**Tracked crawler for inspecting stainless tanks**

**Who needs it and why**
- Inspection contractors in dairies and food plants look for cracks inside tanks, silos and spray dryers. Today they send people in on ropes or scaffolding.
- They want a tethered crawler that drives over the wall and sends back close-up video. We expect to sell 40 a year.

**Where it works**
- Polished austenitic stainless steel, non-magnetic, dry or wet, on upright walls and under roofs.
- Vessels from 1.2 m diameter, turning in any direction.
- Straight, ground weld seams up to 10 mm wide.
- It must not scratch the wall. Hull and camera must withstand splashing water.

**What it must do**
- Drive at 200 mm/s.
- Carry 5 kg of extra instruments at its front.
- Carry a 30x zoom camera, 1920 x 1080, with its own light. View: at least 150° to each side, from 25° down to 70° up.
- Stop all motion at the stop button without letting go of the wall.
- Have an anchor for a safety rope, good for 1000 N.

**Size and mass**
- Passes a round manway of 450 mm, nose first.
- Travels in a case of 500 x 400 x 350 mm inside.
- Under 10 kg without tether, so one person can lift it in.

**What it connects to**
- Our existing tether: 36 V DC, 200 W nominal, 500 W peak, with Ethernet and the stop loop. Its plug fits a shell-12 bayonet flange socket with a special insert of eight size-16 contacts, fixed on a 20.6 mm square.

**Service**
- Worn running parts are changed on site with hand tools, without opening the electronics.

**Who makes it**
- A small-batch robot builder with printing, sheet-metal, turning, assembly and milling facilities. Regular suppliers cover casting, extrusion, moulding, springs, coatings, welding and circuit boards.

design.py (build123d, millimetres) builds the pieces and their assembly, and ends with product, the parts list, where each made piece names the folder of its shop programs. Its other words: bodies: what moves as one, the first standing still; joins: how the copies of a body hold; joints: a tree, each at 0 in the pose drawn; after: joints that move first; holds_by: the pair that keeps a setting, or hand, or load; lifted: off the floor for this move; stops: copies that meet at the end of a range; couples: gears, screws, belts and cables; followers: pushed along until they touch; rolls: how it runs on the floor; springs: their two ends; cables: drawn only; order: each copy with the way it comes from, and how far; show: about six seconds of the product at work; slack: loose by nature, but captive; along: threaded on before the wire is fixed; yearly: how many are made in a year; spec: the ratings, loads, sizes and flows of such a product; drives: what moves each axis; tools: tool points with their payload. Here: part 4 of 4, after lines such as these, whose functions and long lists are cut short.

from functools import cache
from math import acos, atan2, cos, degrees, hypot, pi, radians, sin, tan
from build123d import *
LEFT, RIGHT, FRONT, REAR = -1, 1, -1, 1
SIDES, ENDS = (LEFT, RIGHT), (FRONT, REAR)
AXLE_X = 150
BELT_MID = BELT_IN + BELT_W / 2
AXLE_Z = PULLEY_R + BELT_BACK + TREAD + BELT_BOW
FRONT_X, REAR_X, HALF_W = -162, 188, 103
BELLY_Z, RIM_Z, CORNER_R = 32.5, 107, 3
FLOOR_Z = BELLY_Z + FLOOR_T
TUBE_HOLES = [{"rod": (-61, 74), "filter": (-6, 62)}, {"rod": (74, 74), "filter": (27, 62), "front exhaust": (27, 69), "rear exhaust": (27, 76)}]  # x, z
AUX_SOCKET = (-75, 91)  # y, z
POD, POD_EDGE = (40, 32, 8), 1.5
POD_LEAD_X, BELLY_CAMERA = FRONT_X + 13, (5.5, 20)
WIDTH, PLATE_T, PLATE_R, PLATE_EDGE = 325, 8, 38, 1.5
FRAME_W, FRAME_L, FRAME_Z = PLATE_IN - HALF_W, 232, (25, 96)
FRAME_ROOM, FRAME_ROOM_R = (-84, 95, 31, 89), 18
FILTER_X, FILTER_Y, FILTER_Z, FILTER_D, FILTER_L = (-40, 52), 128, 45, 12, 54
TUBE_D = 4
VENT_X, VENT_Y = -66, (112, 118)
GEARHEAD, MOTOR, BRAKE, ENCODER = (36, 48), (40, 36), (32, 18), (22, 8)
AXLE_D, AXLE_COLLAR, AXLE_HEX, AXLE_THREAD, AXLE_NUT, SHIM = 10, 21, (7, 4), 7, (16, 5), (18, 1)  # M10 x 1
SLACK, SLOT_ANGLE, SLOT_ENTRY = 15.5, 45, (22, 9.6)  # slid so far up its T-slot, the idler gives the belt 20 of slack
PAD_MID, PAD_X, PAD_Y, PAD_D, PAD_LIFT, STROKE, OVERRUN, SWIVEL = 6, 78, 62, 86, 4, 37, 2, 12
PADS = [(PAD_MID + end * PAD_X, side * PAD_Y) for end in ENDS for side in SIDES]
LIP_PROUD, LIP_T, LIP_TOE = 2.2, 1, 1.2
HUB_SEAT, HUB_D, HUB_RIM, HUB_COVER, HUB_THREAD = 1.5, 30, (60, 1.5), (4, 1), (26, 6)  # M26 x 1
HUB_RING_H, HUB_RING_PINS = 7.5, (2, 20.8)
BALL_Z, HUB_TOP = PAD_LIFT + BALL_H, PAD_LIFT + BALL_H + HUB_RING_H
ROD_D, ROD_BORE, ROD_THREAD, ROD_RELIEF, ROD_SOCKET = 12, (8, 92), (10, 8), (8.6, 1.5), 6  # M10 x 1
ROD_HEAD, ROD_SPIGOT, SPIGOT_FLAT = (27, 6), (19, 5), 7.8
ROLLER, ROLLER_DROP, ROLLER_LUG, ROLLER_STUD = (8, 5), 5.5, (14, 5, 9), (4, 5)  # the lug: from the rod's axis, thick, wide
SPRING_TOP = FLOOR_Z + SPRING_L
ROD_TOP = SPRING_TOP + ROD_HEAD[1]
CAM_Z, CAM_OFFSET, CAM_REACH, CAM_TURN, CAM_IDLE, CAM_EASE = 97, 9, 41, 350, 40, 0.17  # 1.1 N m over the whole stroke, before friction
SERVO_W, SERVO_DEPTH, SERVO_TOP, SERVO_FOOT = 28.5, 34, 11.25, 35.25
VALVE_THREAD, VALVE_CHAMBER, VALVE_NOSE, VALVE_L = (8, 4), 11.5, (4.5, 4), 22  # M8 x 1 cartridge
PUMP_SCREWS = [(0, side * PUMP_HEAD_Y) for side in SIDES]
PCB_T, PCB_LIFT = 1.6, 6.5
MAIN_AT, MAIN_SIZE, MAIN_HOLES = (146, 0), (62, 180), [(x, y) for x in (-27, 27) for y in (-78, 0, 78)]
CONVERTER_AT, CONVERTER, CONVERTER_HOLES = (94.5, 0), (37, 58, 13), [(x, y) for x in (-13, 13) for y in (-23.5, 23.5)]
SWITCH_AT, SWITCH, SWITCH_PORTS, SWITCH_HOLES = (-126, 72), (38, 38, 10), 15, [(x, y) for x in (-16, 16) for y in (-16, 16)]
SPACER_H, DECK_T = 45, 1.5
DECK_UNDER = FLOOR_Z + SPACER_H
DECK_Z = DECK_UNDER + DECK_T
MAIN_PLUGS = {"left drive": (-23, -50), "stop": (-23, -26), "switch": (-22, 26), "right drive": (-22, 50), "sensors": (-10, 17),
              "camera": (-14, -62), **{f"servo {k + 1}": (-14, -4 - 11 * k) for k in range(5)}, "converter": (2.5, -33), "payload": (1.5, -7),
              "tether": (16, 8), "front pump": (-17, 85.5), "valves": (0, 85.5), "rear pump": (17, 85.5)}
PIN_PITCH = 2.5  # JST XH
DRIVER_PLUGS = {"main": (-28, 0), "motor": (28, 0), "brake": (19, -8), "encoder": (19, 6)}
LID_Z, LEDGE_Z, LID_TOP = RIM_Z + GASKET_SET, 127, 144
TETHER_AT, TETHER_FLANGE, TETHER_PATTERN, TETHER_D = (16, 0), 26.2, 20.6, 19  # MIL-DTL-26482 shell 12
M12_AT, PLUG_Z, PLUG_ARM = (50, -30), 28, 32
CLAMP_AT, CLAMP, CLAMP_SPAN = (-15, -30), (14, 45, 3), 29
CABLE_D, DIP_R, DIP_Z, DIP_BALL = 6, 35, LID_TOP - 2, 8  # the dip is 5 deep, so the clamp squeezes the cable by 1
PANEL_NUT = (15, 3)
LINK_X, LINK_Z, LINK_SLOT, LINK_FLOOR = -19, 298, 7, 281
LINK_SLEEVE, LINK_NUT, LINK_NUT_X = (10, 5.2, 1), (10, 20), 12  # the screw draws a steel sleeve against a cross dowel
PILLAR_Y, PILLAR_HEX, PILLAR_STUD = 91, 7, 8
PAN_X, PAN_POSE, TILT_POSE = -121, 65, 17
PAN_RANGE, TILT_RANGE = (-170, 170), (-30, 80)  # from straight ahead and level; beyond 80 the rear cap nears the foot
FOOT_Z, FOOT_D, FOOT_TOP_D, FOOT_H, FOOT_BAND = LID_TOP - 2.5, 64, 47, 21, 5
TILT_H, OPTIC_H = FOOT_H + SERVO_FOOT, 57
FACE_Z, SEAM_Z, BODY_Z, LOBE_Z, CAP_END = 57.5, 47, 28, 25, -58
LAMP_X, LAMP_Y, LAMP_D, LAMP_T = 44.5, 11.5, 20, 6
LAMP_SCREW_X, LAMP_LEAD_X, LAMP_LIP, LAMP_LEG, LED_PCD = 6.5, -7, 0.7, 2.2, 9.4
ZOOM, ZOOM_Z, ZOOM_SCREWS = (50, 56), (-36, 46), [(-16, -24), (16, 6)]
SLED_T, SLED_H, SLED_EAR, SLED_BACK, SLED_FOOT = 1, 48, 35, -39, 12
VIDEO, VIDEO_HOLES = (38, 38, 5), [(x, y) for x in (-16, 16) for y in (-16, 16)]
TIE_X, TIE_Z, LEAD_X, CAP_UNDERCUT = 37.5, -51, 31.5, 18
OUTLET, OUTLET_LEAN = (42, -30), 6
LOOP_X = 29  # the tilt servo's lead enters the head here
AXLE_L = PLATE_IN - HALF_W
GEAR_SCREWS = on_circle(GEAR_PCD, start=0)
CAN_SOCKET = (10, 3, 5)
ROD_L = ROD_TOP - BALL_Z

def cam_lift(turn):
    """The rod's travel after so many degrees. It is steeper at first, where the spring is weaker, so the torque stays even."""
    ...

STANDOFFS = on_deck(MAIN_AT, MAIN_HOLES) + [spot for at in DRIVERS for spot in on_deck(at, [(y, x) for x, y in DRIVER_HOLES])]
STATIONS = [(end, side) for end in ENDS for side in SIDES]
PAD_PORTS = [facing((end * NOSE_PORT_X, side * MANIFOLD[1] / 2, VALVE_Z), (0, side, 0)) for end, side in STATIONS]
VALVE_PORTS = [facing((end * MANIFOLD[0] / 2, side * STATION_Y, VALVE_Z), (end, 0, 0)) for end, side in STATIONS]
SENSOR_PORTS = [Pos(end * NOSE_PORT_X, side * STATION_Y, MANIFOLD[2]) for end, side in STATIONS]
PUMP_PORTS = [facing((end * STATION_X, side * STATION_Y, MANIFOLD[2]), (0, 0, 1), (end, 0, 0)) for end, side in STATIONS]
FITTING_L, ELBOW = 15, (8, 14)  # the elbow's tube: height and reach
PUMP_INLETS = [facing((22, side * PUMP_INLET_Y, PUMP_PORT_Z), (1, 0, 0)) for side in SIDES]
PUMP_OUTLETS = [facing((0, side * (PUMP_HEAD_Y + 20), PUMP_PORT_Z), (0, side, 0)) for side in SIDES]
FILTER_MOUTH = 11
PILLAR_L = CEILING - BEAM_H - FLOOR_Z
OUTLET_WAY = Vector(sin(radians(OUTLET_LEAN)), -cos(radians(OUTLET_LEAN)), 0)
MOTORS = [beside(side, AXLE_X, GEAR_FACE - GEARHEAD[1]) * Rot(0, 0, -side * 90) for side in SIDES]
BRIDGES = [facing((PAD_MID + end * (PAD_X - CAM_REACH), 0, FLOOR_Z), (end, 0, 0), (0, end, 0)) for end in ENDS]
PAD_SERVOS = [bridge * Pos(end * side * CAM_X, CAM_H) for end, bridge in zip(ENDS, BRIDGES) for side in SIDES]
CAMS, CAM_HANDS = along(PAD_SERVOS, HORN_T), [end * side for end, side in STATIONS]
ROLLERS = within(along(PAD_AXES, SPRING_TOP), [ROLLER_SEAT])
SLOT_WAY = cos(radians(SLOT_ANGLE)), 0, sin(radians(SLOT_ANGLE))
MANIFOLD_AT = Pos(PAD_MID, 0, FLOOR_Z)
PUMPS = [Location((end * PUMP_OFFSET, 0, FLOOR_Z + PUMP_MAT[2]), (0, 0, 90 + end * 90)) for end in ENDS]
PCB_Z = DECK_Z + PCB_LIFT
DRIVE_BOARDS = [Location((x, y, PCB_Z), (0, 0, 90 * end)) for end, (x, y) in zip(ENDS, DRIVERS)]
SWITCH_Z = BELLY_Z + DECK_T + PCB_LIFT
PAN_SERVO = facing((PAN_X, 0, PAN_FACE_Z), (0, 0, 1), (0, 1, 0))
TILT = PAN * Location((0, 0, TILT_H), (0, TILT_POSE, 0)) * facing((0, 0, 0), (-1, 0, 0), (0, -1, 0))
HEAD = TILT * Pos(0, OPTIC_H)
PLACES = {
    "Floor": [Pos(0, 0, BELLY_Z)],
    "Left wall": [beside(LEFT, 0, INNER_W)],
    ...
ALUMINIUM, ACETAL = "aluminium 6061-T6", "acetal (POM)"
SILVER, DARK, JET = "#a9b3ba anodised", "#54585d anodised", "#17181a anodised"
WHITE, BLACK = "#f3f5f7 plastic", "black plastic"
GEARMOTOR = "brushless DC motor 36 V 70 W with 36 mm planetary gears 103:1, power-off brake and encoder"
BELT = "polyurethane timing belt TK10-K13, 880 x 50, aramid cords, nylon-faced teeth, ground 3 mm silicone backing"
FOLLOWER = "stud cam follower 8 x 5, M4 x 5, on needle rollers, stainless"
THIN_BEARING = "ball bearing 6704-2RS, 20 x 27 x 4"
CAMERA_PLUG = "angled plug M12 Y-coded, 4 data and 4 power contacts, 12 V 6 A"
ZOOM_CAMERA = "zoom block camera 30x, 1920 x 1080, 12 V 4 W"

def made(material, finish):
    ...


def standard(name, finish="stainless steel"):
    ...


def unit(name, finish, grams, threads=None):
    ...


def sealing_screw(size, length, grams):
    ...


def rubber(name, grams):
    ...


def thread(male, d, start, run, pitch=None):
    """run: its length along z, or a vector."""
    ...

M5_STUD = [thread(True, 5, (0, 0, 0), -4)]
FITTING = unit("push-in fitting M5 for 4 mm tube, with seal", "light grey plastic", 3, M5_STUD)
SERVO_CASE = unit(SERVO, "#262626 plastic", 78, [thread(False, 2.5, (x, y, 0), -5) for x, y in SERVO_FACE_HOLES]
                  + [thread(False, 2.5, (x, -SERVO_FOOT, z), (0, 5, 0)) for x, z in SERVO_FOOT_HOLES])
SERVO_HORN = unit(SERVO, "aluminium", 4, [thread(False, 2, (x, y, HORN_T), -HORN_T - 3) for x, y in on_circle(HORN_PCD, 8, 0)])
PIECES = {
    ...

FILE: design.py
    "Pane": made("PC", "clear"),
    "Plate screw": standard("ISO10642 M4x16"),
    "Belt": {**unit(BELT, "#1e9fe0 plastic", 190), "material": "TPU"},
    "Tread": {**unit(BELT, "#eeeeea rubber", 155), "material": "silicone"},
    "Belt spring": made(ACETAL, WHITE),
    "Belt spring insert": standard("INSERT M3x6", "brass"),
    "Belt spring screw": standard("ISO7380 M3x10"),
    "Drive cup": made(ALUMINIUM, "aluminium"),
    "Bearing cap": made(ALUMINIUM, "aluminium"),
    "Cup screw": standard("ISO4762 M4x12"),
    "Gearhead": unit(GEARMOTOR, "steel", 240, [thread(False, 3, (x, y, 0), -8) for x, y in GEAR_SCREWS]),
    "Gearhead shaft": unit(GEARMOTOR, "steel", 25),
    "Drive motor": unit(GEARMOTOR, "black paint", 240),
    "Drive brake": unit(GEARMOTOR, "zinc steel", 50),
    "Drive encoder": unit(GEARMOTOR, "black plastic", 7),
    "Gearhead screw": standard("ISO10642 M3x10"),
    "Cup bearing outer": standard("BEARING 6803"),
    "Cup bearing inner": standard("BEARING 6803"),
    "Shaft seal": rubber("shaft lip seal 20 x 26 x 4 NBR", 2),
    "Drive shaft": made("aluminium 7075-T6", DARK),
    "Shaft plug": rubber("end cover seal 16 x 4 NBR", 1.5),
    "Drive pulley": made("HDPE", WHITE),
    "Pulley ring": made("aluminium 5052-H32", "aluminium"),
    "Pulley screw": standard("ISO7380 M4x10"),
    "Idler axle": {**made("aluminium 7075-T6", "aluminium"), "threads": [thread(True, AXLE_D, (0, 0, AXLE_L - AXLE_HEX[1]), -AXLE_THREAD, 1)]},
    "Axle screw": standard("ISO4017 M5x16"),
    "Idler pulley": made("HDPE", WHITE),
    "Idler bearing outer": standard("BEARING 6802"),
    "Idler bearing inner": standard("BEARING 6802"),
    "Bearing spacer": made(ALUMINIUM, "aluminium"),
    "Axle shim": unit("stainless distance ring 15 x 18 x 1", "stainless steel", 0.6),
    "Idler bush": made("aluminium 7075-T6", "aluminium"),
    "Axle nut": standard("ISO4035 M10x1"),
    "Filter clip": {**unit("snap holder for a 12 mm in-line filter", WHITE, 2, [thread(False, 3, (0, FRAME_ROOM[2] - FILTER_Z, 0), (0, 7, 0))]), "material": ACETAL},
    "Clip screw": standard("ISO7380 M3x12"),
    "Filter": unit("in-line vacuum filter with push-in ends for 4 mm tube", "#b9d3f2 plastic", 6),
    "Tube saddle": unit("screw-on cable tie mount M3", "light grey plastic", 1),
    "Saddle screw": standard("ISO7380 M3x10"),
    "Guide sleeve": made(ACETAL, WHITE),
    "Sleeve seal": standard("ORING 19.5x1.5", "black rubber"),
    "Sleeve screw": standard("ISO7380 M3x12"),
    "Rod wiper": standard("ORING 11.8x1.5", "black rubber"),
    "Pad buffer": {**unit("microcellular polyurethane buffer 30 x 17 x 10", "#d9c58a foam", 2.5), "material": "foam"},
    "Pad spring": made("spring steel", "zinc steel"),
    "Pad rod": {**made("aluminium 7075-T6", DARK), "threads": [thread(True, ROD_THREAD[0], (0, 0, ROD_L), ROD_RELIEF[1] - ROD_THREAD[1], 1)]},
    "Rod head": {**made("aluminium 7075-T6", "aluminium"), "threads": [thread(False, ROD_THREAD[0], (0, 0, ROD_HEAD[1]), -ROD_THREAD[1], 1)]},
    "Rod fitting": unit("push-in swivel elbow M5 for 4 mm tube, with seal", "light grey plastic", 3, M5_STUD),
    "Roller stud": unit(FOLLOWER, "stainless steel", 1.4, [thread(True, ROLLER_STUD[0], (0, 0, 0), -ROLLER_STUD[1])]),
    "Cam roller": unit(FOLLOWER, "stainless steel", 1.3),
    "Hub seal": standard("ORING 19.5x1.5", "black rubber"),
    "Pad hub": {**made(ALUMINIUM, DARK), "threads": [thread(False, HUB_THREAD[0], (0, 0, HUB_RING_H), -HUB_THREAD[1], 1)]},
    "Hub ring": {**made(ACETAL, WHITE), "threads": [thread(True, HUB_THREAD[0], (0, 0, HUB_RING_H), -HUB_THREAD[1], 1)]},
    "Pad disc": made("rubber EPDM", "light grey rubber"),
    "Pad face": made("PTFE", WHITE),
    "Pad bridge": made(ALUMINIUM, "aluminium"),
    "Bridge screw": standard("ISO7380 M3x8"),
    "Cam bearing outer": unit(THIN_BEARING, "stainless steel", 3.5),
    "Cam bearing inner": unit(THIN_BEARING, "stainless steel", 2),
    "Pad servo": SERVO_CASE,
    "Pad servo horn": SERVO_HORN,
    "Pad servo screw": standard("ISO4762 M2.5x10"),
    "Cam": made("aluminium 7075-T6", DARK),
    "Mirrored cam": made("aluminium 7075-T6", DARK),
    "Cam screw": standard("ISO4762 M2x16"),
    "Cam guard": made("PA12", "dark grey plastic"),
    "Guard screw": standard("ISO7380 M3x6"),
    "Deck spacer": unit("aluminium hex spacer M3 x 45", "aluminium", 2.5, [thread(False, 3, (0, 0, 0), SPACER_H)]),
    "Spacer screw": standard("ISO7380 M3x8"),
    "Deck": made("aluminium 5052-H32", "aluminium"),
    "Deck screw": standard("ISO7380 M3x6"),
    "Manifold": made(ACETAL, WHITE),
    "Manifold screw": standard("ISO7380 M3x10"),
    "Check valve": unit("push-in elbow M5 for 4 mm tube with a full-bore check valve, with seal", "light grey plastic", 3, M5_STUD),
    "Manifold fitting": FITTING,
    "Release valve": unit("cartridge solenoid valve 3/2, normally open, 12 V 1 W, M8 x 1, with its seals", "black plastic", 16, [thread(True, VALVE_THREAD[0], (0, 0, 0), -VALVE_THREAD[1], 1)]),
    "Vacuum sensor": unit("pressure sensor 0 to -100 kPa, 3.3 V analogue, M5 stud", "light grey plastic", 4, M5_STUD),
    "Pump mat": made("rubber EPDM", "black rubber"),
    "Pump": unit("twin-head diaphragm vacuum pump for air and water, 12 V 8 W, 2 x 5.5 l/min, -75 kPa, brushless", "black plastic", 165, [thread(False, 3, (x, y, 0), 7) for x, y in PUMP_SCREWS]),
    "Pump screw": standard("ISO7380 M3x10"),
    "Board standoff": standard("STANDOFF M3x8"),
    "Main board": made("FR4", "green"),
    "Gap pad": {**unit("self-adhesive thermal gap pad 20 x 20 x 7, 6 W/mK", "grey rubber", 8), "material": "silicone"},
    "Drive board": made("FR4", "green"),
    "Ethernet switch": unit("Ethernet switch module, 4 ports with serial and USB bridge, 12 V 1 W", "black plastic", 15),
    "Board screw": standard("ISO7380 M3x6"),
    "Converter": unit("DC-DC converter quarter brick 36 V to 12 V, 200 W, base-plate cooled", "black plastic", 70, [thread(False, 3, (x, y, 0), 6) for x, y in CONVERTER_HOLES]),
    "Converter screw": standard("ISO7380 M3x6"),
    "Gasket": made("foam", "#eeeeea foam"),
    "Lid": made("HDPE", WHITE),
    "Short lid screw": standard("ISO4762 M3x20"),
    "Long lid screw": standard("ISO4762 M3x40"),
    "Strap": made("aluminium 5052-H32", "aluminium"),
    "Strap screw": standard("ISO7380 M4x8"),
    "Rope arm": made("HDPE", WHITE),
    "Anchor beam": made("aluminium 7075-T6", "aluminium"),
    "Pillar": unit("aluminium hex spacer M4 x 90, male and female", "aluminium", 10, [thread(False, 4, (0, 0, 0), 12), thread(True, 4, (0, 0, PILLAR_L), PILLAR_STUD)]),
    "Pillar screw": standard("ISO7380 M4x12"),
    "Arm screw": standard("ISO4017 M6x45"),
    "Rope link": unit("welded pear link 5 mm, stainless steel 316", "chrome", 18),
    "Link screw": standard("ISO10642 M5x50"),
    "Link sleeve": made("stainless steel 303", "stainless steel"),
    "Link nut": unit("cross dowel M5, 10 x 20, stainless", "stainless steel", 10, [thread(False, 5, (-LINK_NUT[0] / 2, 0, 0), (LINK_NUT[0], 0, 0))]),
    "Tether socket": unit("bayonet flange socket shell 12, 8 contacts of size 16, 36 V 15 A with Ethernet, on its gasket", "nickel", 26),
    "Socket screw": standard("ISO4762 M3x10"),
    "Camera socket": unit("panel socket M12 Y-coded, 4 data and 4 power contacts, 12 V 6 A, with O-ring", "nickel", 14, [thread(True, 12, (0, 0, 0), -10, 1), thread(False, 12, (0, 0, 9), -6, 1)]),
    "Panel nut": unit("panel lock nut M12 x 1", "nickel", 2, [thread(False, 12, (0, 0, 0), PANEL_NUT[1], 1)]),
    "Plug nut": unit(CAMERA_PLUG, "nickel", 8, [thread(True, 12, (0, 0, 3), 9, 1)]),
    "Plug body": unit(CAMERA_PLUG, BLACK, 7),
    "Clamp insert": standard("INSERT M4x8", "brass"),
    "Cable clamp": made(ALUMINIUM, JET),
    "Thumb screw": unit("knurled thumb screw M4 x 9, stainless", "stainless steel", 5, [thread(True, 4, (0, 0, 0), -9)]),
    "Pan insert": standard("INSERT M3x6", "brass"),
    "Pan seal": rubber("shaft lip seal 25 x 32 x 4 NBR", 3),
    "Pan housing": made(ALUMINIUM, "aluminium"),
    "Pan housing screw": standard("ISO4762 M3x18"),
    "Pan servo": SERVO_CASE,
    "Pan servo horn": SERVO_HORN,
    "Pan servo screw": standard("ISO4762 M2.5x6"),
    "Pan spindle": made(ALUMINIUM, "aluminium"),
    "Spindle screw": standard("ISO4762 M2x8"),
    "Pan bearing outer": standard("BEARING 6805"),
    "Pan bearing inner": standard("BEARING 6805"),
    "Foot": made(ACETAL, BLACK),
    "Foot set screw": standard("ISO4026 M4x12"),
    "Tilt servo": SERVO_CASE,
    "Tilt servo horn": SERVO_HORN,
    "Tilt servo idler": SERVO_HORN,
    "Tilt servo screw": standard("ISO4762 M2.5x8"),
    "Cable bush": rubber("rubber cable bush 2.2 x 4 x 5", 0.1),
    "Yoke": made(ALUMINIUM, DARK),
    "Yoke screw": standard("ISO4762 M2x8"),
    "Head screw": standard("ISO7380 M3x6"),
    "Face plate": made(ALUMINIUM, DARK),
    "Optic": {**unit("triple LED optic 20 mm, frosted", "white plastic", 2), "material": "PC"},
    "Glass seal": standard("ORING 44x1.5", "black rubber"),
    "Glass": {**unit("coated optical window 48 x 3", "clear", 13), "material": "glass"},
    "Lens ring": made(ALUMINIUM, JET),
    "Ring screw": sealing_screw(2.5, 8, 0.5),
    "Face gasket": made("silicone", "black rubber"),
    "Bezel": made(ALUMINIUM, DARK),
    "Lamp board": made("FR4", "white"),
    "Lamp screw": standard("ISO4762 M2x6"),
    "Sled": made("aluminium 5052-H32", "aluminium"),
    "Video board": unit("H.264 video encoder module with lamp and servo outputs, 12 V 2 W", "green", 18, [thread(False, 2, (x, y, 0), -4) for x, y in VIDEO_HOLES]),
    "Video screw": standard("ISO4762 M2x4"),
    "Zoom block": unit(ZOOM_CAMERA, BLACK, 245, [thread(False, 2, (side * ZOOM[0] / 2, side * y, z), (-side * 4, 0, 0)) for side in SIDES for y, z in ZOOM_SCREWS]),
    "Zoom lens": unit(ZOOM_CAMERA, "#4d5878 plastic", 5),
    "Zoom screw": standard("ISO4762 M2x4"),
    "Face screw": standard("ISO4762 M3x35"),
    "Head seal": rubber("O-ring 80 x 1.5 NBR", 0.6),
    "Head body": made(ALUMINIUM, DARK),
    "Rear cap": made(ALUMINIUM, DARK),
    "Tie screw": sealing_screw(4, 80, 9),
    "Cable cover": made("PA12", "dark grey plastic"),
    "Cover screw": standard("ISO4762 M2.5x6"),
    "Test plug": standard("ISO4026 M2x4"),
}
for title, entry in PIECES.items():
    if "bought" not in entry:
        entry["folder"] = title.lower().replace(" ", "_")


# ---------------------------------------------------------------- Bodies, joins and order of assembly
def copies(*names, share=(0, 1)):
    """The copies of these pieces; share (k, n) takes the k-th of n equal lots: one side's, or one pad's."""
    k, n = share
    return [f"{name}-{number + 1}" for name in names for number in range(k * len(PLACES[name]) // n, (k + 1) * len(PLACES[name]) // n)]


def place_of(copy):
    name, _, number = copy.rpartition("-")
    return PLACES[name][int(number) - 1]


def way_of(place, way=(0, 0, 1)):
    return [round(v, 5) for v in (place * Pos(*way)).position - place.position]


def put(names, way=(0, 0, 1), travel=40, share=(0, 1)):
    """Steps that bring these pieces in from a direction in their own axes; the copies that come the same way go together."""
    steps = {}
    for copy in copies(*([names] if isinstance(names, str) else names), share=share):
        steps.setdefault(tuple(way_of(place_of(copy), way)), []).append(copy)
    return [{"put": lot, "from": list(direction), "travel": travel} for direction, lot in steps.items()]


def together(lot, way, travel=40):
    return [{"put": lot, "from": list(way), "travel": travel}]


def group(name, first, steps, way, travel=60):
    """Built aside on its first copies, then brought in whole."""
    return [{"group": name, "steps": [{"put": first}, *steps]}, *together([f"@{name}"], way, travel)]


def in_place(lot, how):
    return [{"put": lot, "in_place": how}]


def paired(first, second, how):
    """Joins each copy of the first piece to its copy of the second."""
    a, b = copies(first), copies(*([second] if isinstance(second, str) else second))
    return [[copy, b[k * len(b) // len(a)], how] for k, copy in enumerate(a)]


BACK, TRACKS = (0, 0, -1), ("left", "right")
CAM_COPIES = ["Cam-1", "Mirrored cam-1", "Mirrored cam-2", "Cam-2"]  # in the order of the pads

BODIES = {"chassis": []}
for k, hand in enumerate(TRACKS):
    BODIES[f"{hand} drive pulley"] = copies("Gearhead shaft", "Drive shaft", "Shaft plug", "Drive pulley", "Pulley ring", "Pulley screw", "Cup bearing inner", share=(k, 2))
    BODIES[f"{hand} idler pulley"] = copies("Idler pulley", "Idler bearing outer", share=(k, 2))
for k in range(len(PADS)):
    BODIES[f"cam {k + 1}"] = [CAM_COPIES[k], *copies("Pad servo horn", "Cam screw", "Cam bearing inner", share=(k, 4))]
    BODIES[f"pad {k + 1}"] = copies("Pad spring", "Pad rod", "Rod head", "Rod fitting", "Roller stud", share=(k, 4))
    BODIES[f"disc {k + 1}"] = copies("Hub seal", "Hub ring", "Pad hub", "Pad disc", "Pad face", share=(k, 4))
    BODIES[f"roller {k + 1}"] = copies("Cam roller", share=(k, 4))
BODIES["rope link"] = copies("Rope link")
BODIES["neck"] = copies("Pan servo horn", "Pan spindle", "Spindle screw", "Pan bearing inner", "Foot", "Foot set screw", "Tilt servo", "Tilt servo screw")
BODIES["head"] = copies("Tilt servo horn", "Tilt servo idler", *list(PLACES)[list(PLACES).index("Yoke"):]) + copies("Cable bush")[1:]

JOINS = [
    # Knurled inserts are melted in and standoffs clinched
    *paired("Frame insert", ("Left frame", "Right frame"), "press"), *paired("Plate insert", ("Left frame", "Right frame"), "press"),
    *paired("Pan insert", "Lid", "press"), *paired("Clamp insert", "Lid", "press"), *paired("Belt spring insert", ("Left frame", "Right frame"), "press"),
    *[[copy, "Deck-1" if k < len(STANDOFFS) else "Floor-1", "press"] for k, copy in enumerate(copies("Board standoff"))],
    # Each ring that is pressed into plastic is also shut in between shoulders.
    *paired("Cup bearing outer", "Bearing cap", "press"), *paired("Cup bearing inner", "Drive shaft", "press"), *paired("Shaft seal", "Bearing cap", "press"),
    *paired("Shaft plug", "Drive shaft", "press"), *paired("Idler bearing outer", "Idler pulley", "press"),
    *[[copy, CAM_COPIES[k // 2], "press"] for k, copy in enumerate(copies("Cam bearing inner"))],
    *paired("Pan bearing inner", "Pan spindle", "press"), *paired("Pan seal", "Lid", "press"),
    *paired("Pad buffer", "Guide sleeve", "press"), *paired("Cable bush", ("Floor", "Head body", "Bezel", "Bezel"), "press"),
    *paired("Pad disc", "Pad hub", "overmould"), *paired("Pad disc", "Pad face", "overmould"), *paired("Filter", "Filter clip", "snap"), *paired("Gap pad", "Deck", "glue"),
    *paired("Front tube seal", ("Left wall", "Right wall"), "glue"), *paired("Rear tube seal", ("Left wall", "Right wall"), "glue"),
    # Potted in silicone against water
    *paired("Belly camera", "Belly pod", "glue"), *paired("Optic", "Face plate", "glue"), *paired("Cable cover", "Head body", "glue"),
]
# Screws in metal take a medium thread locker, which also seals those through floor and head. Walls, floor, cups, caps, frames, plates and panes are bedded in a sealant that doesn't set.


def bearing(name, number, way):
    """Both rings of one bearing."""
    return together([f"{name} outer-{number}", f"{name} inner-{number}"], way)


def side_steps(k):
    hand, out = TRACKS[k], (0, SIDES[k], 0)
    inward, title = (0, -SIDES[k], 0), hand.title()
    own = lambda *names: copies(*names, share=(k, 2))
    on = lambda name, way=(0, 0, 1), travel=40: put(name, way, travel, (k, 2))
    frame = [*on("Frame insert"), *on("Plate insert"), *on("Filter clip", (1, 0, 0)), *on("Clip screw"), *on("Filter", (1, 0, 0)),
             *on("Belt spring insert"), *on("Belt spring", BACK), *on("Belt spring screw")]
    motor = [*together(own("Gearhead", "Gearhead shaft", "Drive motor", "Drive brake", "Drive encoder"), inward, 60), *on("Gearhead screw")]
    # While the shaft is pressed in, a tube through the open cap backs the outer bearing's inner ring.
    cap = [*bearing("Cup bearing", 2 * k + 2, out), *on("Shaft seal"), *on("Drive shaft"), *bearing("Cup bearing", 2 * k + 1, inward), *on("Shaft plug")]
    idler = [*bearing("Idler bearing", 2 * k + 1, inward), *on("Bearing spacer", travel=50), *bearing("Idler bearing", 2 * k + 2, out), *on("Idler bush", travel=50), *on("Axle shim", BACK)]
    return group(f"{hand} side", copies(f"{title} wall"), [
        *together(own("Front tube seal", "Rear tube seal"), inward), *on("Tube saddle"), *on("Saddle screw"), *group(f"{hand} frame", copies(f"{title} frame"), frame, out), *on("Frame screw"),
        *group(f"{hand} gearmotor", own("Drive cup"), motor, out, 130), *group(f"{hand} bearing cap", own("Bearing cap"), cap, out), *on("Cup screw"),
        *on("Drive pulley", travel=60), *on("Pulley ring"), *on("Pulley screw"),
        {"put": own("Axle screw"), "path": [[SLOT_ENTRY[0] * v for v in SLOT_WAY], [30 * v for v in out]]}, *on("Idler axle"), *group(f"{hand} idler", own("Idler pulley"), idler, out, 60),
        # The belt goes on, and is changed, with the idler slid up its slot. The axle is then pushed home and tightened, and the bush turned for tension and clamped.
        *in_place(own("Belt", "Tread"), "wound"), *on("Axle nut"), *group(f"{hand} plate", copies(f"{title} plate"), on("Pane", BACK), out), *on("Plate screw"),
    ], (0, 0, 1), 120)


def rod_steps(k):
    """The head is pressed down on the spring and turned under the cam; the rod then comes from below, and is screwed into it."""
    on = lambda name, way=(0, 0, 1), travel=40: put(name, way, travel, (k, 4))
    own = lambda *names: copies(*names, share=(k, 4))
    sleeve = [*in_place(own("Rod wiper"), "opened"), *on("Sleeve seal"), *on("Pad buffer", BACK)]
    head = group(f"rod head {k + 1}", own("Rod head"), together(own("Roller stud", "Cam roller"), way_of(ROLLERS[k])), (0, 0, 1), 70)
    head[-1]["turn"] = {"at": [*PADS[k], ROD_TOP], "axis": [0, 0, -CAM_HANDS[k]], "angle": 90}
    return [*group(f"sleeve {k + 1}", own("Guide sleeve"), sleeve, BACK, 50), *on("Sleeve screw"), *on("Pad spring", travel=90), *head,
            *group(f"rod {k + 1}", own("Pad rod"), on("Hub ring", travel=120), BACK, 120), *on("Rod fitting", travel=20)]


def disc_steps(k):
    moulding = [*in_place(copies("Pad disc", share=(k, 4)), "poured"), *put("Pad face", BACK, share=(k, 4))]  # hub and face lie in the mould together
    return group(f"pad disc {k + 1}", copies("Pad hub", share=(k, 4)), [*moulding, *put("Hub seal", share=(k, 4))], BACK, 40)


def bridge_steps(k):
    own, to_pads, to_servos = lambda *names: copies(*names, share=(k, 2)), way_of(BRIDGES[k]), way_of(BRIDGES[k], BACK)
    cams = [step for n in (2 * k + 1, 2 * k + 2)
            for step in group(f"cam {n}", [CAM_COPIES[n - 1]], [*bearing("Cam bearing", 2 * n, to_servos), *bearing("Cam bearing", 2 * n - 1, to_servos)], to_pads)]
    steps = [*together(own("Pad servo", "Pad servo horn"), to_servos), *together(own("Pad servo screw"), to_pads), *cams, *together(own("Cam screw"), to_pads)]
    return group(f"bridge {k + 1}", own("Pad bridge"), steps, (0, 0, 1))


FORWARD, BACKWARD, HEAD_UP = way_of(HEAD), way_of(HEAD, BACK), way_of(HEAD, (0, 1, 0))
DECK_STANDOFFS, FLOOR_STANDOFFS = copies("Board standoff")[:len(STANDOFFS)], copies("Board standoff")[len(STANDOFFS):]
DECK_STEPS = [*together(DECK_STANDOFFS, BACK), *put("Converter"), *put("Converter screw"), *put("Gap pad")]
PAN_STEPS = [
    *together(copies("Pan servo", "Pan servo horn"), BACK), *put("Pan servo screw"),
    *group("spindle", copies("Pan spindle"), bearing("Pan bearing", 1, (0, 0, 1)), (0, 0, 1)), *put("Spindle screw"),
]
ARM_STEPS = [*together(copies("Rope link"), (0, 0, 1)), *put("Link nut", (0, 1, 0)), *put("Link sleeve", travel=50), *put("Link screw", travel=60)]
LID_STEPS = [
    *put("Pan insert"), *put("Clamp insert"), *put("Pan seal", BACK), *group("pan unit", copies("Pan housing"), PAN_STEPS, BACK), *put("Pan housing screw"),
    *put("Camera socket"), *put("Panel nut", share=(1, 2)), *group("beam", copies("Anchor beam"), put("Pillar", BACK), BACK), *put("Tether socket"), *put("Socket screw"),
    *put("Strap", BACK), *group("rope arm", copies("Rope arm"), ARM_STEPS, (0, 0, 1)), *put("Arm screw", travel=50),
]
HEAD_STEPS = [
    *put("Optic", BACK), *put("Glass seal", share=(0, 2)), *put("Glass"), *put("Glass seal", share=(1, 2)), *put("Lens ring"), *put("Ring screw"), *put("Face gasket", BACK),
    *group("bezel", copies("Bezel"), [*put("Lamp board"), *put("Lamp screw"), *put("Cable bush", share=(1, 2)), *in_place(["Head seal-1"], "opened")], BACKWARD),
    *group("sled", copies("Video board"), [*put("Sled"), *put("Video screw", travel=70), *together(copies("Zoom block", "Zoom lens"), FORWARD, 70), *put("Zoom screw")], BACKWARD),
    *put("Face screw"), *put("Head body", BACK, 90), *put("Cable bush", share=(1, 4)), *group("rear cap", copies("Rear cap"), in_place(["Head seal-2"], "opened"), BACKWARD), *put("Tie screw", travel=90),
    *put("Cable cover", (1, 0, 0)), *put("Cover screw"), *put("Test plug"), *put("Yoke", (0, -1, 0)), *put("Head screw"),
]
CAMERA_STEPS = [
    *together(copies("Tilt servo", "Tilt servo horn", "Tilt servo idler"), (0, 0, 1)), *put("Tilt servo screw"),
    *group("camera head", copies("Face plate"), HEAD_STEPS, HEAD_UP), *put("Yoke screw"),
]
ORDER = [
    {"put": copies("Floor")}, *together(FLOOR_STANDOFFS, BACK), *put("Cable bush", share=(0, 4)),
    *bridge_steps(0), *bridge_steps(1), *put("Bridge screw"), *[step for k in range(len(PADS)) for step in rod_steps(k)],
    *group("manifold", copies("Manifold"), [*put("Vacuum sensor"), *put("Check valve"), *put("Manifold fitting"), *put("Release valve")], (0, 0, 1), 110), *put("Manifold screw"),
    *put("Cam guard", (0, 1, 0), 110), *put("Guard screw"),
    *put("Pump mat"), *put("Pump"), *put("Pump screw"),
    *put("Deck spacer", travel=90), *put("Spacer screw"),
    *side_steps(0), *side_steps(1), *put("Front wall", travel=60), *put("Rear wall"), *put("Corner screw"), *put("Floor screw"), *put("Payload socket"), *put("Panel nut", travel=12, share=(0, 2)),
    *group("belly pod", copies("Belly pod"), put("Belly camera"), BACK), *put("Pod screw"),
    *group("deck", copies("Deck"), DECK_STEPS, (0, 0, 1), 70), *put("Deck screw"),
    *put("Main board"), *put("Drive board"), *put("Ethernet switch"), *put("Board screw"),
    # The lid's leads are plugged in while it is held 130 above its place.
    *put("Gasket"), *group("lid", copies("Lid"), LID_STEPS, (0, 0, 1), 130), *put("Short lid screw"), *put("Long lid screw", travel=50), *put("Strap screw"), *put("Pillar screw"),
    *[step for k in range(len(PADS)) for step in disc_steps(k)],
    *group("camera", copies("Foot"), CAMERA_STEPS, (0, 0, 1), 30), *put("Foot set screw"),
    *together(copies("Plug nut", "Plug body"), (0, 0, 1)), *put("Cable clamp"), *put("Thumb screw"),
]


# ---------------------------------------------------------------- Cables and tubes
def lead(d, finish, *corners, bodies=("chassis", "chassis")):
    """Straight runs between corners, joined by bends of over three diameters; its first end may lie on another body."""
    points = [Vector(corner) for corner in corners]
    ways = [(b - a).normalized() for a, b in zip(points, points[1:])]
    through = [(points[0], ways[0])]
    for corner, before, after in zip(points[1:], ways, ways[1:]):
        back = BEND * d * tan(radians(before.get_angle(after)) / 2)
        through += [(corner - before * back, before), (corner + after * back, after)] * (back > 0.01)
    through.append((points[-1], ways[-1]))
    return {"d": d, "finish": finish, "through": [[bodies[k > 0], list(at), list(way)] for k, (at, way) in enumerate(through)]}


def twin(d, *corners):
    """The red and the black flying lead of a valve or pump, side by side."""
    return [lead(d, finish, *[Vector(corner) + Vector(PIN_PITCH / 2, 0.8, -0.5) * side for corner in corners]) for side, finish in zip(SIDES, (POWER, SHEATH))]


def arch(d, finish, start, z, *via, end, last=None):
    """From one upright plug to another, at the height z; a corner may have a height of its own, and so may the last."""
    return lead(d, finish, start, (*start[:2], z), *[(*corner, z)[:3] for corner in via], (*end[:2], last or z), end)


def spot(place, *point):
    return tuple((place * Pos(*point)).position)

def main_plug(name, back=0, aside=0):
    x, y = MAIN_PLUGS[name]
    return MAIN_AT[0] + x + back, MAIN_AT[1] + y + aside, PLUG_SEAT


def into(plug, z):
    """The last two corners of a lead that comes down into its plug."""
    return (*plug[:2], z), plug


def servo_socket(servo, side):
    return spot(servo, side * (SERVO_W / 2 - 3), -14.5, 4 - SERVO_DEPTH)


def head_lead(d, finish, *corners, first="head"):
    return lead(d, finish, *[spot(HEAD, *corner) for corner in corners], bodies=(first, "head"))


BEND, PLUG_SEAT = 3.2, PCB_Z + PCB_T + 1
SERVO_LEAD = 3  # three cores of AWG 22
SHEATH, POWER, DATA, TEAL, VACUUM, EXHAUST = "black rubber", "#c0281e rubber", "grey rubber", "#0b8f9e rubber", "#2f7fe0 plastic", "#d2604a plastic"
TETHER_Z, SOCKET_Z, TERMINAL_Z = LID_TOP - 16, LID_TOP - 10, DECK_Z + CONVERTER[2] + 6
# The leads pass the cams outside their guards: in four layers through the trough between the hoods, or low along each wall.
LOW, MIDDLE, HIGH, OVER, TROUGH_X, WALL_LANES = 108.5, 113, 117.5, 122, (50, 72), (48, 53)


def trough(y, z):
    return [(x, y, z) for x in TROUGH_X]


def along_wall(side, lane, riser, z):
    """From before the front cams, inside the pillar, to where it rises beside the deck."""
    low = [(-60, 90), (-40, 90), (42, 84.5), (56, 87), riser]
    return [*[(x, side * y, WALL_LANES[lane]) for x, y in low], (riser[0], side * riser[1], z)]


def switch_port(x, y):
    return SWITCH_AT[0] + x, SWITCH_AT[1] + y, SWITCH_Z + SWITCH[2]


# Each lead of the lid has a loop, so that it is plugged with the lid 130 above its place.
LID_LEADS = [
    lead(4.5, POWER, (TETHER_AT[0] + 2, 0, TETHER_Z), (TETHER_AT[0] + 2, 0, MIDDLE), (76, 0, MIDDLE), (141, 0, 126), (142, 48, 127), (177, 50, 126),
         *into(main_plug("tether"), 119)),
    arch(2.5, POWER, (TETHER_AT[0], -4, TETHER_Z), MIDDLE, (100, -4), (122, -9, OVER), (155, -10, OVER), (155, -29, OVER), end=main_plug("stop"), last=OVER),
    arch(3, DATA, (TETHER_AT[0] - 4, 0, TETHER_Z), HIGH, (-62, 8), (-84, 28), (-112, 42.5), (-130, 70.5), end=switch_port(-SWITCH_PORTS, 6)),
    arch(2.5, SHEATH, (M12_AT[0] + 2, M12_AT[1], SOCKET_Z), OVER, (53, -14), (74, -14), (111, -45), (173, -45), (168, -65), end=main_plug("camera")),
    arch(3, DATA, (M12_AT[0] - 2, M12_AT[1], SOCKET_Z), OVER, (-30, -14), (-62, 0), (-81, 15, MIDDLE), (-137, 31, MIDDLE), end=switch_port(-SWITCH_PORTS, -6), last=MIDDLE),
    lead(SERVO_LEAD, SHEATH, servo_socket(PAN_SERVO, LEFT), spot(PAN_SERVO, -47, -14.5, 4 - SERVO_DEPTH), (-142, -56, 79), (-142, -69, 60), (-95, -88, WALL_LANES[1]),
         *along_wall(LEFT, 1, (112, 89), LOW), (141, -74, LOW), (141, -42, LOW), *into(main_plug("servo 3"), LOW)),
]
SUPPLY_LEADS = [
    arch(3, POWER, (CONVERTER_AT[0] + 7, -22, TERMINAL_Z), 122, (126, -38), end=main_plug("converter", aside=-9)),
    arch(3, POWER, (CONVERTER_AT[0] + 7, 22, TERMINAL_Z), 131, (125, -13), end=main_plug("converter", aside=8)),
    lead(2.5, SHEATH, *into(switch_port(SWITCH_PORTS, 8), 64)[::-1], (-82, 91, WALL_LANES[1]), *along_wall(RIGHT, 1, (108, 89), LOW), (119, 58, LOW), (117, 38, LOW),
         *into(main_plug("switch"), LOW)),
    lead(3.5, POWER, (FRONT_X + 10, *AUX_SOCKET), (-145.5, *AUX_SOCKET), (-109.5, -89.5, WALL_LANES[0]), *along_wall(LEFT, 0, (130, 92), MIDDLE), (157, -64, MIDDLE),
         (159.5, -26, MIDDLE), *into(main_plug("payload"), MIDDLE)),
    lead(1.6, SHEATH, (FRONT_X + POD[0] - BELLY_CAMERA[1], 0, BELLY_Z - 4), (POD_LEAD_X, 0, BELLY_Z - 4), (POD_LEAD_X, 0, 62), *into(switch_port(0, -SWITCH_PORTS), 62)),
]


def drive_leads(side, motor, board):
    """The front drive board serves the left track, and the rear one the right."""
    plug = lambda name: spot(board, *DRIVER_PLUGS[name], PLUG_SEAT - PCB_Z)
    socket = lambda can, behind: spot(motor, 0, can[0] / 2 - CAN_SOCKET[1], -behind - can[1] / 2)
    phases, brake, encoder = socket(MOTOR, 0), socket(BRAKE, MOTOR[1]), socket(ENCODER, MOTOR[1] + BRAKE[1])
    drop = lambda x, y, z: [(x, side * y, LOW), (x, side * y, z)]
    behind_pump = lambda x, end: [(x, end[1], DECK_UNDER - 4), (x, *end[1:]), end]
    main = (arch(4, SHEATH, plug("main"), MIDDLE, (-4, -9), *trough(-8, MIDDLE), end=main_plug("left drive")) if side == LEFT else
            arch(4, SHEATH, plug("main"), HIGH, (44, -8), (69, 5.5), end=main_plug("right drive")))
    return [
        main,
        lead(3.5, POWER, *into(plug("motor"), LOW)[::-1], (47.5, side * 15, LOW), (63, side * 7.5, LOW), *drop(111.5, 46.5, phases[2]), phases),
        lead(2.2, SHEATH, *into(plug("brake"), LOW)[::-1], *[(-14, -8, LOW)] * (side == LEFT), *trough(side * (1 if side == LEFT else 6.5), LOW),
             *drop(110 if side == LEFT else 105, 34.5, DECK_UNDER - 4), *behind_pump(126, brake)),
        lead(2.2, DATA, *into(plug("encoder"), LOW)[::-1], *trough(side * (5.5 if side == LEFT else 1.5), LOW), *drop(100 if side == LEFT else 107, 32, DECK_UNDER - 4),
             *behind_pump(122.5, encoder)),
    ]


def servo_lead(k, plug, *via):
    """From a pad servo's outer socket, over the servos and through the trough to a plug of its own."""
    socket, side = servo_socket(PAD_SERVOS[k], CAM_HANDS[k]), STATIONS[k][1]
    z, out = HIGH if side == LEFT else MIDDLE, (socket[0], side * 76)
    return lead(SERVO_LEAD, SHEATH, socket, (*out, socket[2]), *[(x, y, z) for x, y in (out, *via)], *into(main_plug(plug), z))


SERVO_LEADS = [
    servo_lead(0, "servo 4", (38, -37), (51, -7), (73, -7), (98, -30)), servo_lead(1, "servo 2", (34, 36), (50, 5), (104, 3)),
    servo_lead(2, "servo 5", (42, -39), (53, -12), (71, -12), (97, -36)), servo_lead(3, "servo 1", (41, 38), (53, 9), (108, 8)),
]


def station_leads(k, end, side):
    """The release valves' leads run one above the other between the guards, and the vacuum sensors' under the deck and up beside its spine."""
    valve, sensor = spot(MANIFOLD_AT * VALVE_PORTS[k], 0, 0, VALVE_L), spot(MANIFOLD_AT * SENSOR_PORTS[k], 0, 0, 15)
    step = (1.5 - k) * PIN_PITCH
    turn, lane, top = valve[0] + end * (6 + step), 57 + step, 98.5 + step
    back = [(turn, valve[1], 58 + step), (-30, 0, 58 + step), (47, 0, 58 + step), (61.5 - step, 7, lane)] if end == FRONT else []
    valves = main_plug("valves", back=-2 * step)
    place = side * (2 + end)
    sensors, under = main_plug("sensors", aside=PIN_PITCH * (1 + place / 2)), 73.5
    return [*twin(1.1, valve, (turn, *valve[1:]), *back, (80, 34, lane), (91, 46, lane), (96.5, 52.5, lane), (108, 79, lane), (126 - step, 94, lane), (126 - step, 94, top),
                  (valves[0], 92.5, top), *into(valves, top)),
            lead(1.8, DATA, sensor, (*sensor[:2], 78), (sensor[0] + 14, place * 2.5, 78), (55, 7 + place * 1.5, under), (69, 13.5 + place * 1.5, under),
                 (75.5, 19 + place * 1.5, 99.5), (104, 15 + place * 1.2, 108.5), *into(sensors, 94))]


def through_wall(end, side, name, inside, outside):
    """Two corners on the axis of a hole in a tube seal."""
    x, z = TUBE_HOLES[end == REAR][name]
    return [(x, side * y, z) for y in (inside, outside)]


def pad_tubes(k, end, side):
    """From the rod in a loop that follows its stroke, through the wall to its filter, and from there across to the manifold."""
    fitting, mouth, port = PLACES["Rod fitting"][k], FILTER_L / 2 - FILTER_MOUTH, spot(MANIFOLD_AT * PAD_PORTS[(k + 2) % 4], 0, 0, FITTING_L - 10)
    middle, out, loop, high = FILTER_X[end == REAR], side * FILTER_Y, spot(fitting, 20, 0, ELBOW[0]), TUBE_HOLES[0]["rod"][1]
    far = middle + end * (FILTER_L / 2 + 13)
    return [lead(TUBE_D, VACUUM, spot(fitting, ELBOW[1] - 8, 0, ELBOW[0]), loop, (loop[0] - end * 3.5, side * 74.5, high), *through_wall(end, side, "rod", 92.5, 105),
                 (far, out, high), (far, out, FILTER_Z), (middle + end * mouth, out, FILTER_Z), bodies=(f"pad {k + 1}", "chassis")),
            lead(TUBE_D, VACUUM, (middle - end * mouth, out, FILTER_Z), (middle - end * (FILTER_L / 2 + 5.5), out, FILTER_Z),
                 *through_wall(-end, side, "filter", 93, 115.5 - 6 * end)[::-1], (port[0], side * 53.5, port[2]), port)]


def pump_tubes(k, end, side):
    """From the check valve to its pump head, and from there along the wall and out through the frame."""
    pump, head, rear = PUMPS[end == REAR], end * side < 0, end == REAR
    elbow, inlet, outlet, vent = MANIFOLD_AT * PUMP_PORTS[k], pump * PUMP_INLETS[head], pump * PUMP_OUTLETS[head], (VENT_X, side * VENT_Y[not rear])
    z = outlet.position.Z
    inside, outside = (((66, 90, z), (48, 86, z)), ((4, 112, 54),)) if rear else (((-45, 90.5, z),), ((-6, 119, 61),))
    wall = through_wall(REAR, side, "rear exhaust" if rear else "front exhaust", 80.5, 113.5 if rear else 121)
    return [lead(TUBE_D, VACUUM, spot(elbow, ELBOW[1] - 8, 0, ELBOW[0]), spot(elbow, ELBOW[1] + 8, 0, ELBOW[0]), spot(inlet, 0, 0, 5), spot(inlet)),
            lead(TUBE_D, EXHAUST, spot(outlet), spot(outlet, 0, 0, 21.5), *[(x, side * y, z) for x, y, z in inside], *wall, *[(x, side * y, z) for x, y, z in outside],
                 (*vent, FILTER_Z - 4.5), (*vent, FRAME_Z[0]))]


PUMP_LEADS = [
    *twin(1.3, spot(PUMPS[0], -12.5, 0, 13), spot(PUMPS[0], -20, 0, 13), (-124, 40, WALL_LANES[0]), (-105, 61, WALL_LANES[0]), (-96, 71, WALL_LANES[0]),
          *along_wall(RIGHT, 0, (113, 90.5), 95), *into(main_plug("front pump"), 95)),
    *twin(1.3, spot(PUMPS[1], -12.5, 0, 13), spot(PUMPS[1], -20, 0, 13), (132, 0, 50), (169, 0, 52.5), (184.5, 82, 69), (177.5, 88.5, 96.5), *into(main_plug("rear pump"), 96.5)),
]
HULL_LEADS = [
    *LID_LEADS, *SUPPLY_LEADS, *PUMP_LEADS, *SERVO_LEADS, *[cable for drive in zip(SIDES, MOTORS, DRIVE_BOARDS) for cable in drive_leads(*drive)],
    *[cable for k, station in enumerate(STATIONS) for lines in (station_leads, pad_tubes, pump_tubes) for cable in lines(k, *station)],
]
VIDEO_X, VIDEO_Z = 18, SLED_BACK - SLED_T - 4 - VIDEO[2] / 2
BOOT = Vector(OUTLET) - OUTLET_WAY * 12
HEAD_LEADS = [
    head_lead(2, DATA, BOOT, BOOT - OUTLET_WAY * 5, (LEAD_X - 1, -9, 0), (LEAD_X - 1, -6, VIDEO_Z), (VIDEO_X, -6, VIDEO_Z)),
    head_lead(2.2, SHEATH, (SERVO_DEPTH / 2 - 3, -OPTIC_H, 0), (LOOP_X, -OPTIC_H, 0), (LOOP_X, -22, 0), (LOOP_X + 1, -22, -30), (LOOP_X, -10, VIDEO_Z), (VIDEO_X, -10, VIDEO_Z), first="neck"),
    head_lead(1.5, DATA, (0, 0, ZOOM_Z[0]), (0, 0, SLED_BACK - SLED_T - 4)),
    *[head_lead(1.6, POWER, (side * (LAMP_X + LAMP_LEAD_X), 0, SEAM_Z), (side * (LAMP_X + LAMP_LEAD_X), 0, SEAM_Z - 3), (side * LEAD_X, 0, SEAM_Z - 9), (side * LEAD_X, 0, VIDEO_Z),
                (side * VIDEO_X, 0, VIDEO_Z)) for side in SIDES],
]
LOOP = [((-107, -31, 203), (-1, -0.55, -0.3)), ((-142, -44, 195), (-1, -0.3, -0.3)), ((-163, -53, 174), (0, -0.25, -1)), ((-131, -59, 148), (1, 0.1, -0.12)),
        ((-80, -40, 148), (1, 0.45, 0.06)), ((-53, -31, 150), (1, 0.15, 0)), ((-30, -30, 143.8), (1, 0, -0.5))]
CLAMPED = [((CLAMP_AT[0], DIP_Z), (1, 0)), ((3, 152), (0.4, 1)), ((M12_AT[0] - PLUG_ARM + 2, LID_TOP + PLUG_Z), (1, 0.3))]
CAMERA_CABLE = {"d": CABLE_D, "finish": TEAL, "through": [
    *[["head", list(spot(HEAD, *point)), way_of(HEAD, tuple(OUTLET_WAY))] for point in (BOOT, OUTLET)],
    *[["chassis", list(at), list(way)] for at, way in LOOP],
    *[["chassis", [x, CLAMP_AT[1], z], [along, 0, up]] for (x, z), (along, up) in CLAMPED],
]}

# Rails. 36 V 14 A peak: tether socket, 15 A fuse on the main board. It feeds two step-down stages, the payload socket (5 A fuse), and the stop circuit.
#   12 V 5 A, inside the hull only: first step-down stage, for pumps, valves, Ethernet switch (0.5 A fuse) and the 3.3 V 1 A regulator of controller and sensors.
#   12 V 3 A, AUX: second step-down stage (2 A fuse before it), for camera socket (2 A fuse) and stop loop (0.5 A fuse).
# Track motor, 2.7 A peak, with its Hall sensors, brake and encoder: three leads to the drive board of its side (bridge of 2.8 A, brake switch).
# Pumps and release valves: low-side switches on the main board. Vacuum sensors: its analogue inputs. The five servos in the hull: its bus; each has driver and encoder inside.
# Belly camera: Ethernet switch. Zoom block, lamp boards and tilt servo: video board in the head, which gets 12 V and Ethernet by the teal cable from the camera socket.
CABLES = [CAMERA_CABLE, *HEAD_LEADS, *HULL_LEADS]

PAD_NUMBERS = range(1, len(PADS) + 1)
PAD_CAMS = lambda angle: {f"cam {n}": angle for n in PAD_NUMBERS}
TOUCH = next(turn for turn in range(CAM_IDLE, CAM_TURN) if cam_lift(turn + 1) > PAD_LIFT - LIP_PROUD)  # the cams' angle at which the lips meet a flat wall
SERVO_DRIVE = {"rated": 1.3, "peak": 4.1}

product = {
    "name": "Tracked vacuum crawler for tank inspection",
    "yearly": 40,
    "pieces": PIECES,
    "bodies": BODIES,
    "joins": JOINS,
    "joints": [
        *[{"name": f"{hand} track", "type": "hinge", "on": "chassis", "moves": f"{hand} drive pulley", "at": [AXLE_X, side * BELT_MID, AXLE_Z], "axis": [0, -1, 0]} for hand, side in zip(TRACKS, SIDES)],
        *[{"name": f"{hand} idler", "type": "hinge", "on": "chassis", "moves": f"{hand} idler pulley", "at": [-AXLE_X, side * BELT_MID, AXLE_Z], "axis": [0, -1, 0]} for hand, side in zip(TRACKS, SIDES)],
        *[{"name": f"cam {n}", "type": "hinge", "on": "chassis", "moves": f"cam {n}", "at": list(cam.position), "axis": way_of(cam, (0, 0, -hand)), "range": [0, CAM_TURN]}
          for n, cam, hand in zip(PAD_NUMBERS, CAMS, CAM_HANDS)],
        *[{"name": f"pad {n}", "type": "slide", "on": "chassis", "moves": f"pad {n}", "at": [x, y, FLOOR_Z], "axis": [0, 0, 1], "range": [-STROKE - OVERRUN, 0]} for n, (x, y) in zip(PAD_NUMBERS, PADS)],
        *[{"name": f"swivel {n}", "type": "ball", "on": f"pad {n}", "moves": f"disc {n}", "at": [x, y, BALL_Z], "axis": [0, 0, 1], "range": [-SWIVEL, SWIVEL], "after": {f"cam {n}": CAM_TURN},
           "lifted": True, "holds_by": [f"Hub seal-{n}", f"Pad rod-{n}"]} for n, (x, y) in zip(PAD_NUMBERS, PADS)],
        *[{"name": f"roller {n}", "type": "hinge", "on": f"pad {n}", "moves": f"roller {n}", "at": list(roller.position), "axis": way_of(roller)} for n, roller in zip(PAD_NUMBERS, ROLLERS)],
        {"name": "rope link", "type": "hinge", "on": "chassis", "moves": "rope link", "at": [LINK_X, 0, LINK_Z], "axis": [1, 0, 0], "slack": True, "holds_by": "hand"},
        {"name": "pan", "type": "hinge", "on": "chassis", "moves": "neck", "at": [PAN_X, 0, FOOT_Z], "axis": [0, 0, 1], "range": [end - PAN_POSE for end in PAN_RANGE]},
        {"name": "tilt", "type": "hinge", "on": "neck", "moves": "head", "at": list(TILT.position), "axis": way_of(TILT, (-1, 0, 0)), "range": [end - TILT_POSE for end in TILT_RANGE]},
    ],
    "stops": [{"joint": f"pad {n}", "at": at, "between": [f"{piece}-{n}" for piece in pair]} for n in PAD_NUMBERS
              for at, pair in ((0, ("Pad hub", "Pad buffer")), (-STROKE - OVERRUN, ("Rod head", "Guide sleeve")))],
    "couples": [{"follows": f"{hand} idler", "drive": f"{hand} track", "between": [f"Idler pulley-{k + 1}", f"Drive pulley-{k + 1}"], "belt": f"Belt-{k + 1}"} for k, hand in enumerate(TRACKS)],
    "followers": [{"joint": f"pad {n}", "between": [f"Cam roller-{n}", cam], "toward": 1} for n, cam in zip(PAD_NUMBERS, CAM_COPIES)],
    "springs": [{"copy": f"Pad spring-{n}", "from": ["chassis", [x, y, FLOOR_Z]], "to": [f"pad {n}", [x, y, SPRING_TOP]]} for n, (x, y) in zip(PAD_NUMBERS, PADS)],
    "rolls": {"along": [-1, 0, 0], "wheels": [[f"{hand} track", f"Drive pulley-{k + 1}"] for k, hand in enumerate(TRACKS)]},
    "drives": [
        *[{"joint": f"{hand} track", "by": [f"Gearhead-{k + 1}", f"Gearhead shaft-{k + 1}"], "rated": 10, "peak": 13.5, "speed": 260, "brake": True} for k, hand in enumerate(TRACKS)],
        *[{"joint": f"cam {n}", "by": [f"Pad servo-{n}", f"Pad servo horn-{n}"], **SERVO_DRIVE, "speed": 180} for n in PAD_NUMBERS],
        *[{"joint": axis, "by": [f"{axis.title()} servo-1", f"{axis.title()} servo horn-1"], **SERVO_DRIVE, "speed": 60} for axis in ("pan", "tilt")],
    ],
    "tools": [{"on": "Front wall-1", "at": [FRONT_X, 0, AXLE_Z], "payload_kg": 5}, {"on": "Glass-1", "at": list((HEAD * Pos(0, 0, FACE_Z)).position), "payload_kg": 0}],
    "cables": CABLES,
    "order": ORDER,
    "show": [
        {"move": {**PAD_CAMS(TOUCH), "pan": -PAN_POSE, "tilt": -TILT_POSE}, "seconds": 1.2},
        {"light": True, "seconds": 0.3},
        {"move": {"roll": 300}, "seconds": 1.5},
        {"move": {"pan": -PAN_POSE - 110, "tilt": 45}, "seconds": 1.5},
        {"move": {"pan": 30, "tilt": -35}, "seconds": 1.8},
        {"move": {**PAD_CAMS(0), "pan": 0, "tilt": 0}, "seconds": 1},
    ],
    "spec": {
        "size": [400, WIDTH, 300], "grams": 8000, "volts": 36, "watts": 200,
        "work": [{"drive": f"cam {n}", "by": "motor", "out": f"pad {n}", "travel": STROKE, "newtons": 20, "rated": 1000 * SERVO_DRIVE["rated"]} for n in PAD_NUMBERS],
        "loads": [{"on": "Rope arm-1", "newtons": 1000, "way": [0, 0, 1], "at": [LINK_X, 0, LINK_Z]}],  # the safety rope stops a fall of 0.3 m with the payload
        "flows": [{"of": "air", "bar": 0.5, "in": list(inlet), "out": list(outlet), "bore": 1.5} for inlet, outlet in (
            ((*PADS[0], BALL_Z), spot(PLACES["Rod fitting"][0], ELBOW[1] - 3, 0, ELBOW[0])),
            (spot(MANIFOLD_AT * PAD_PORTS[0], 0, 0, 8), spot(MANIFOLD_AT * PUMP_PORTS[0], ELBOW[1] - 3, 0, ELBOW[0])))],
    },
}
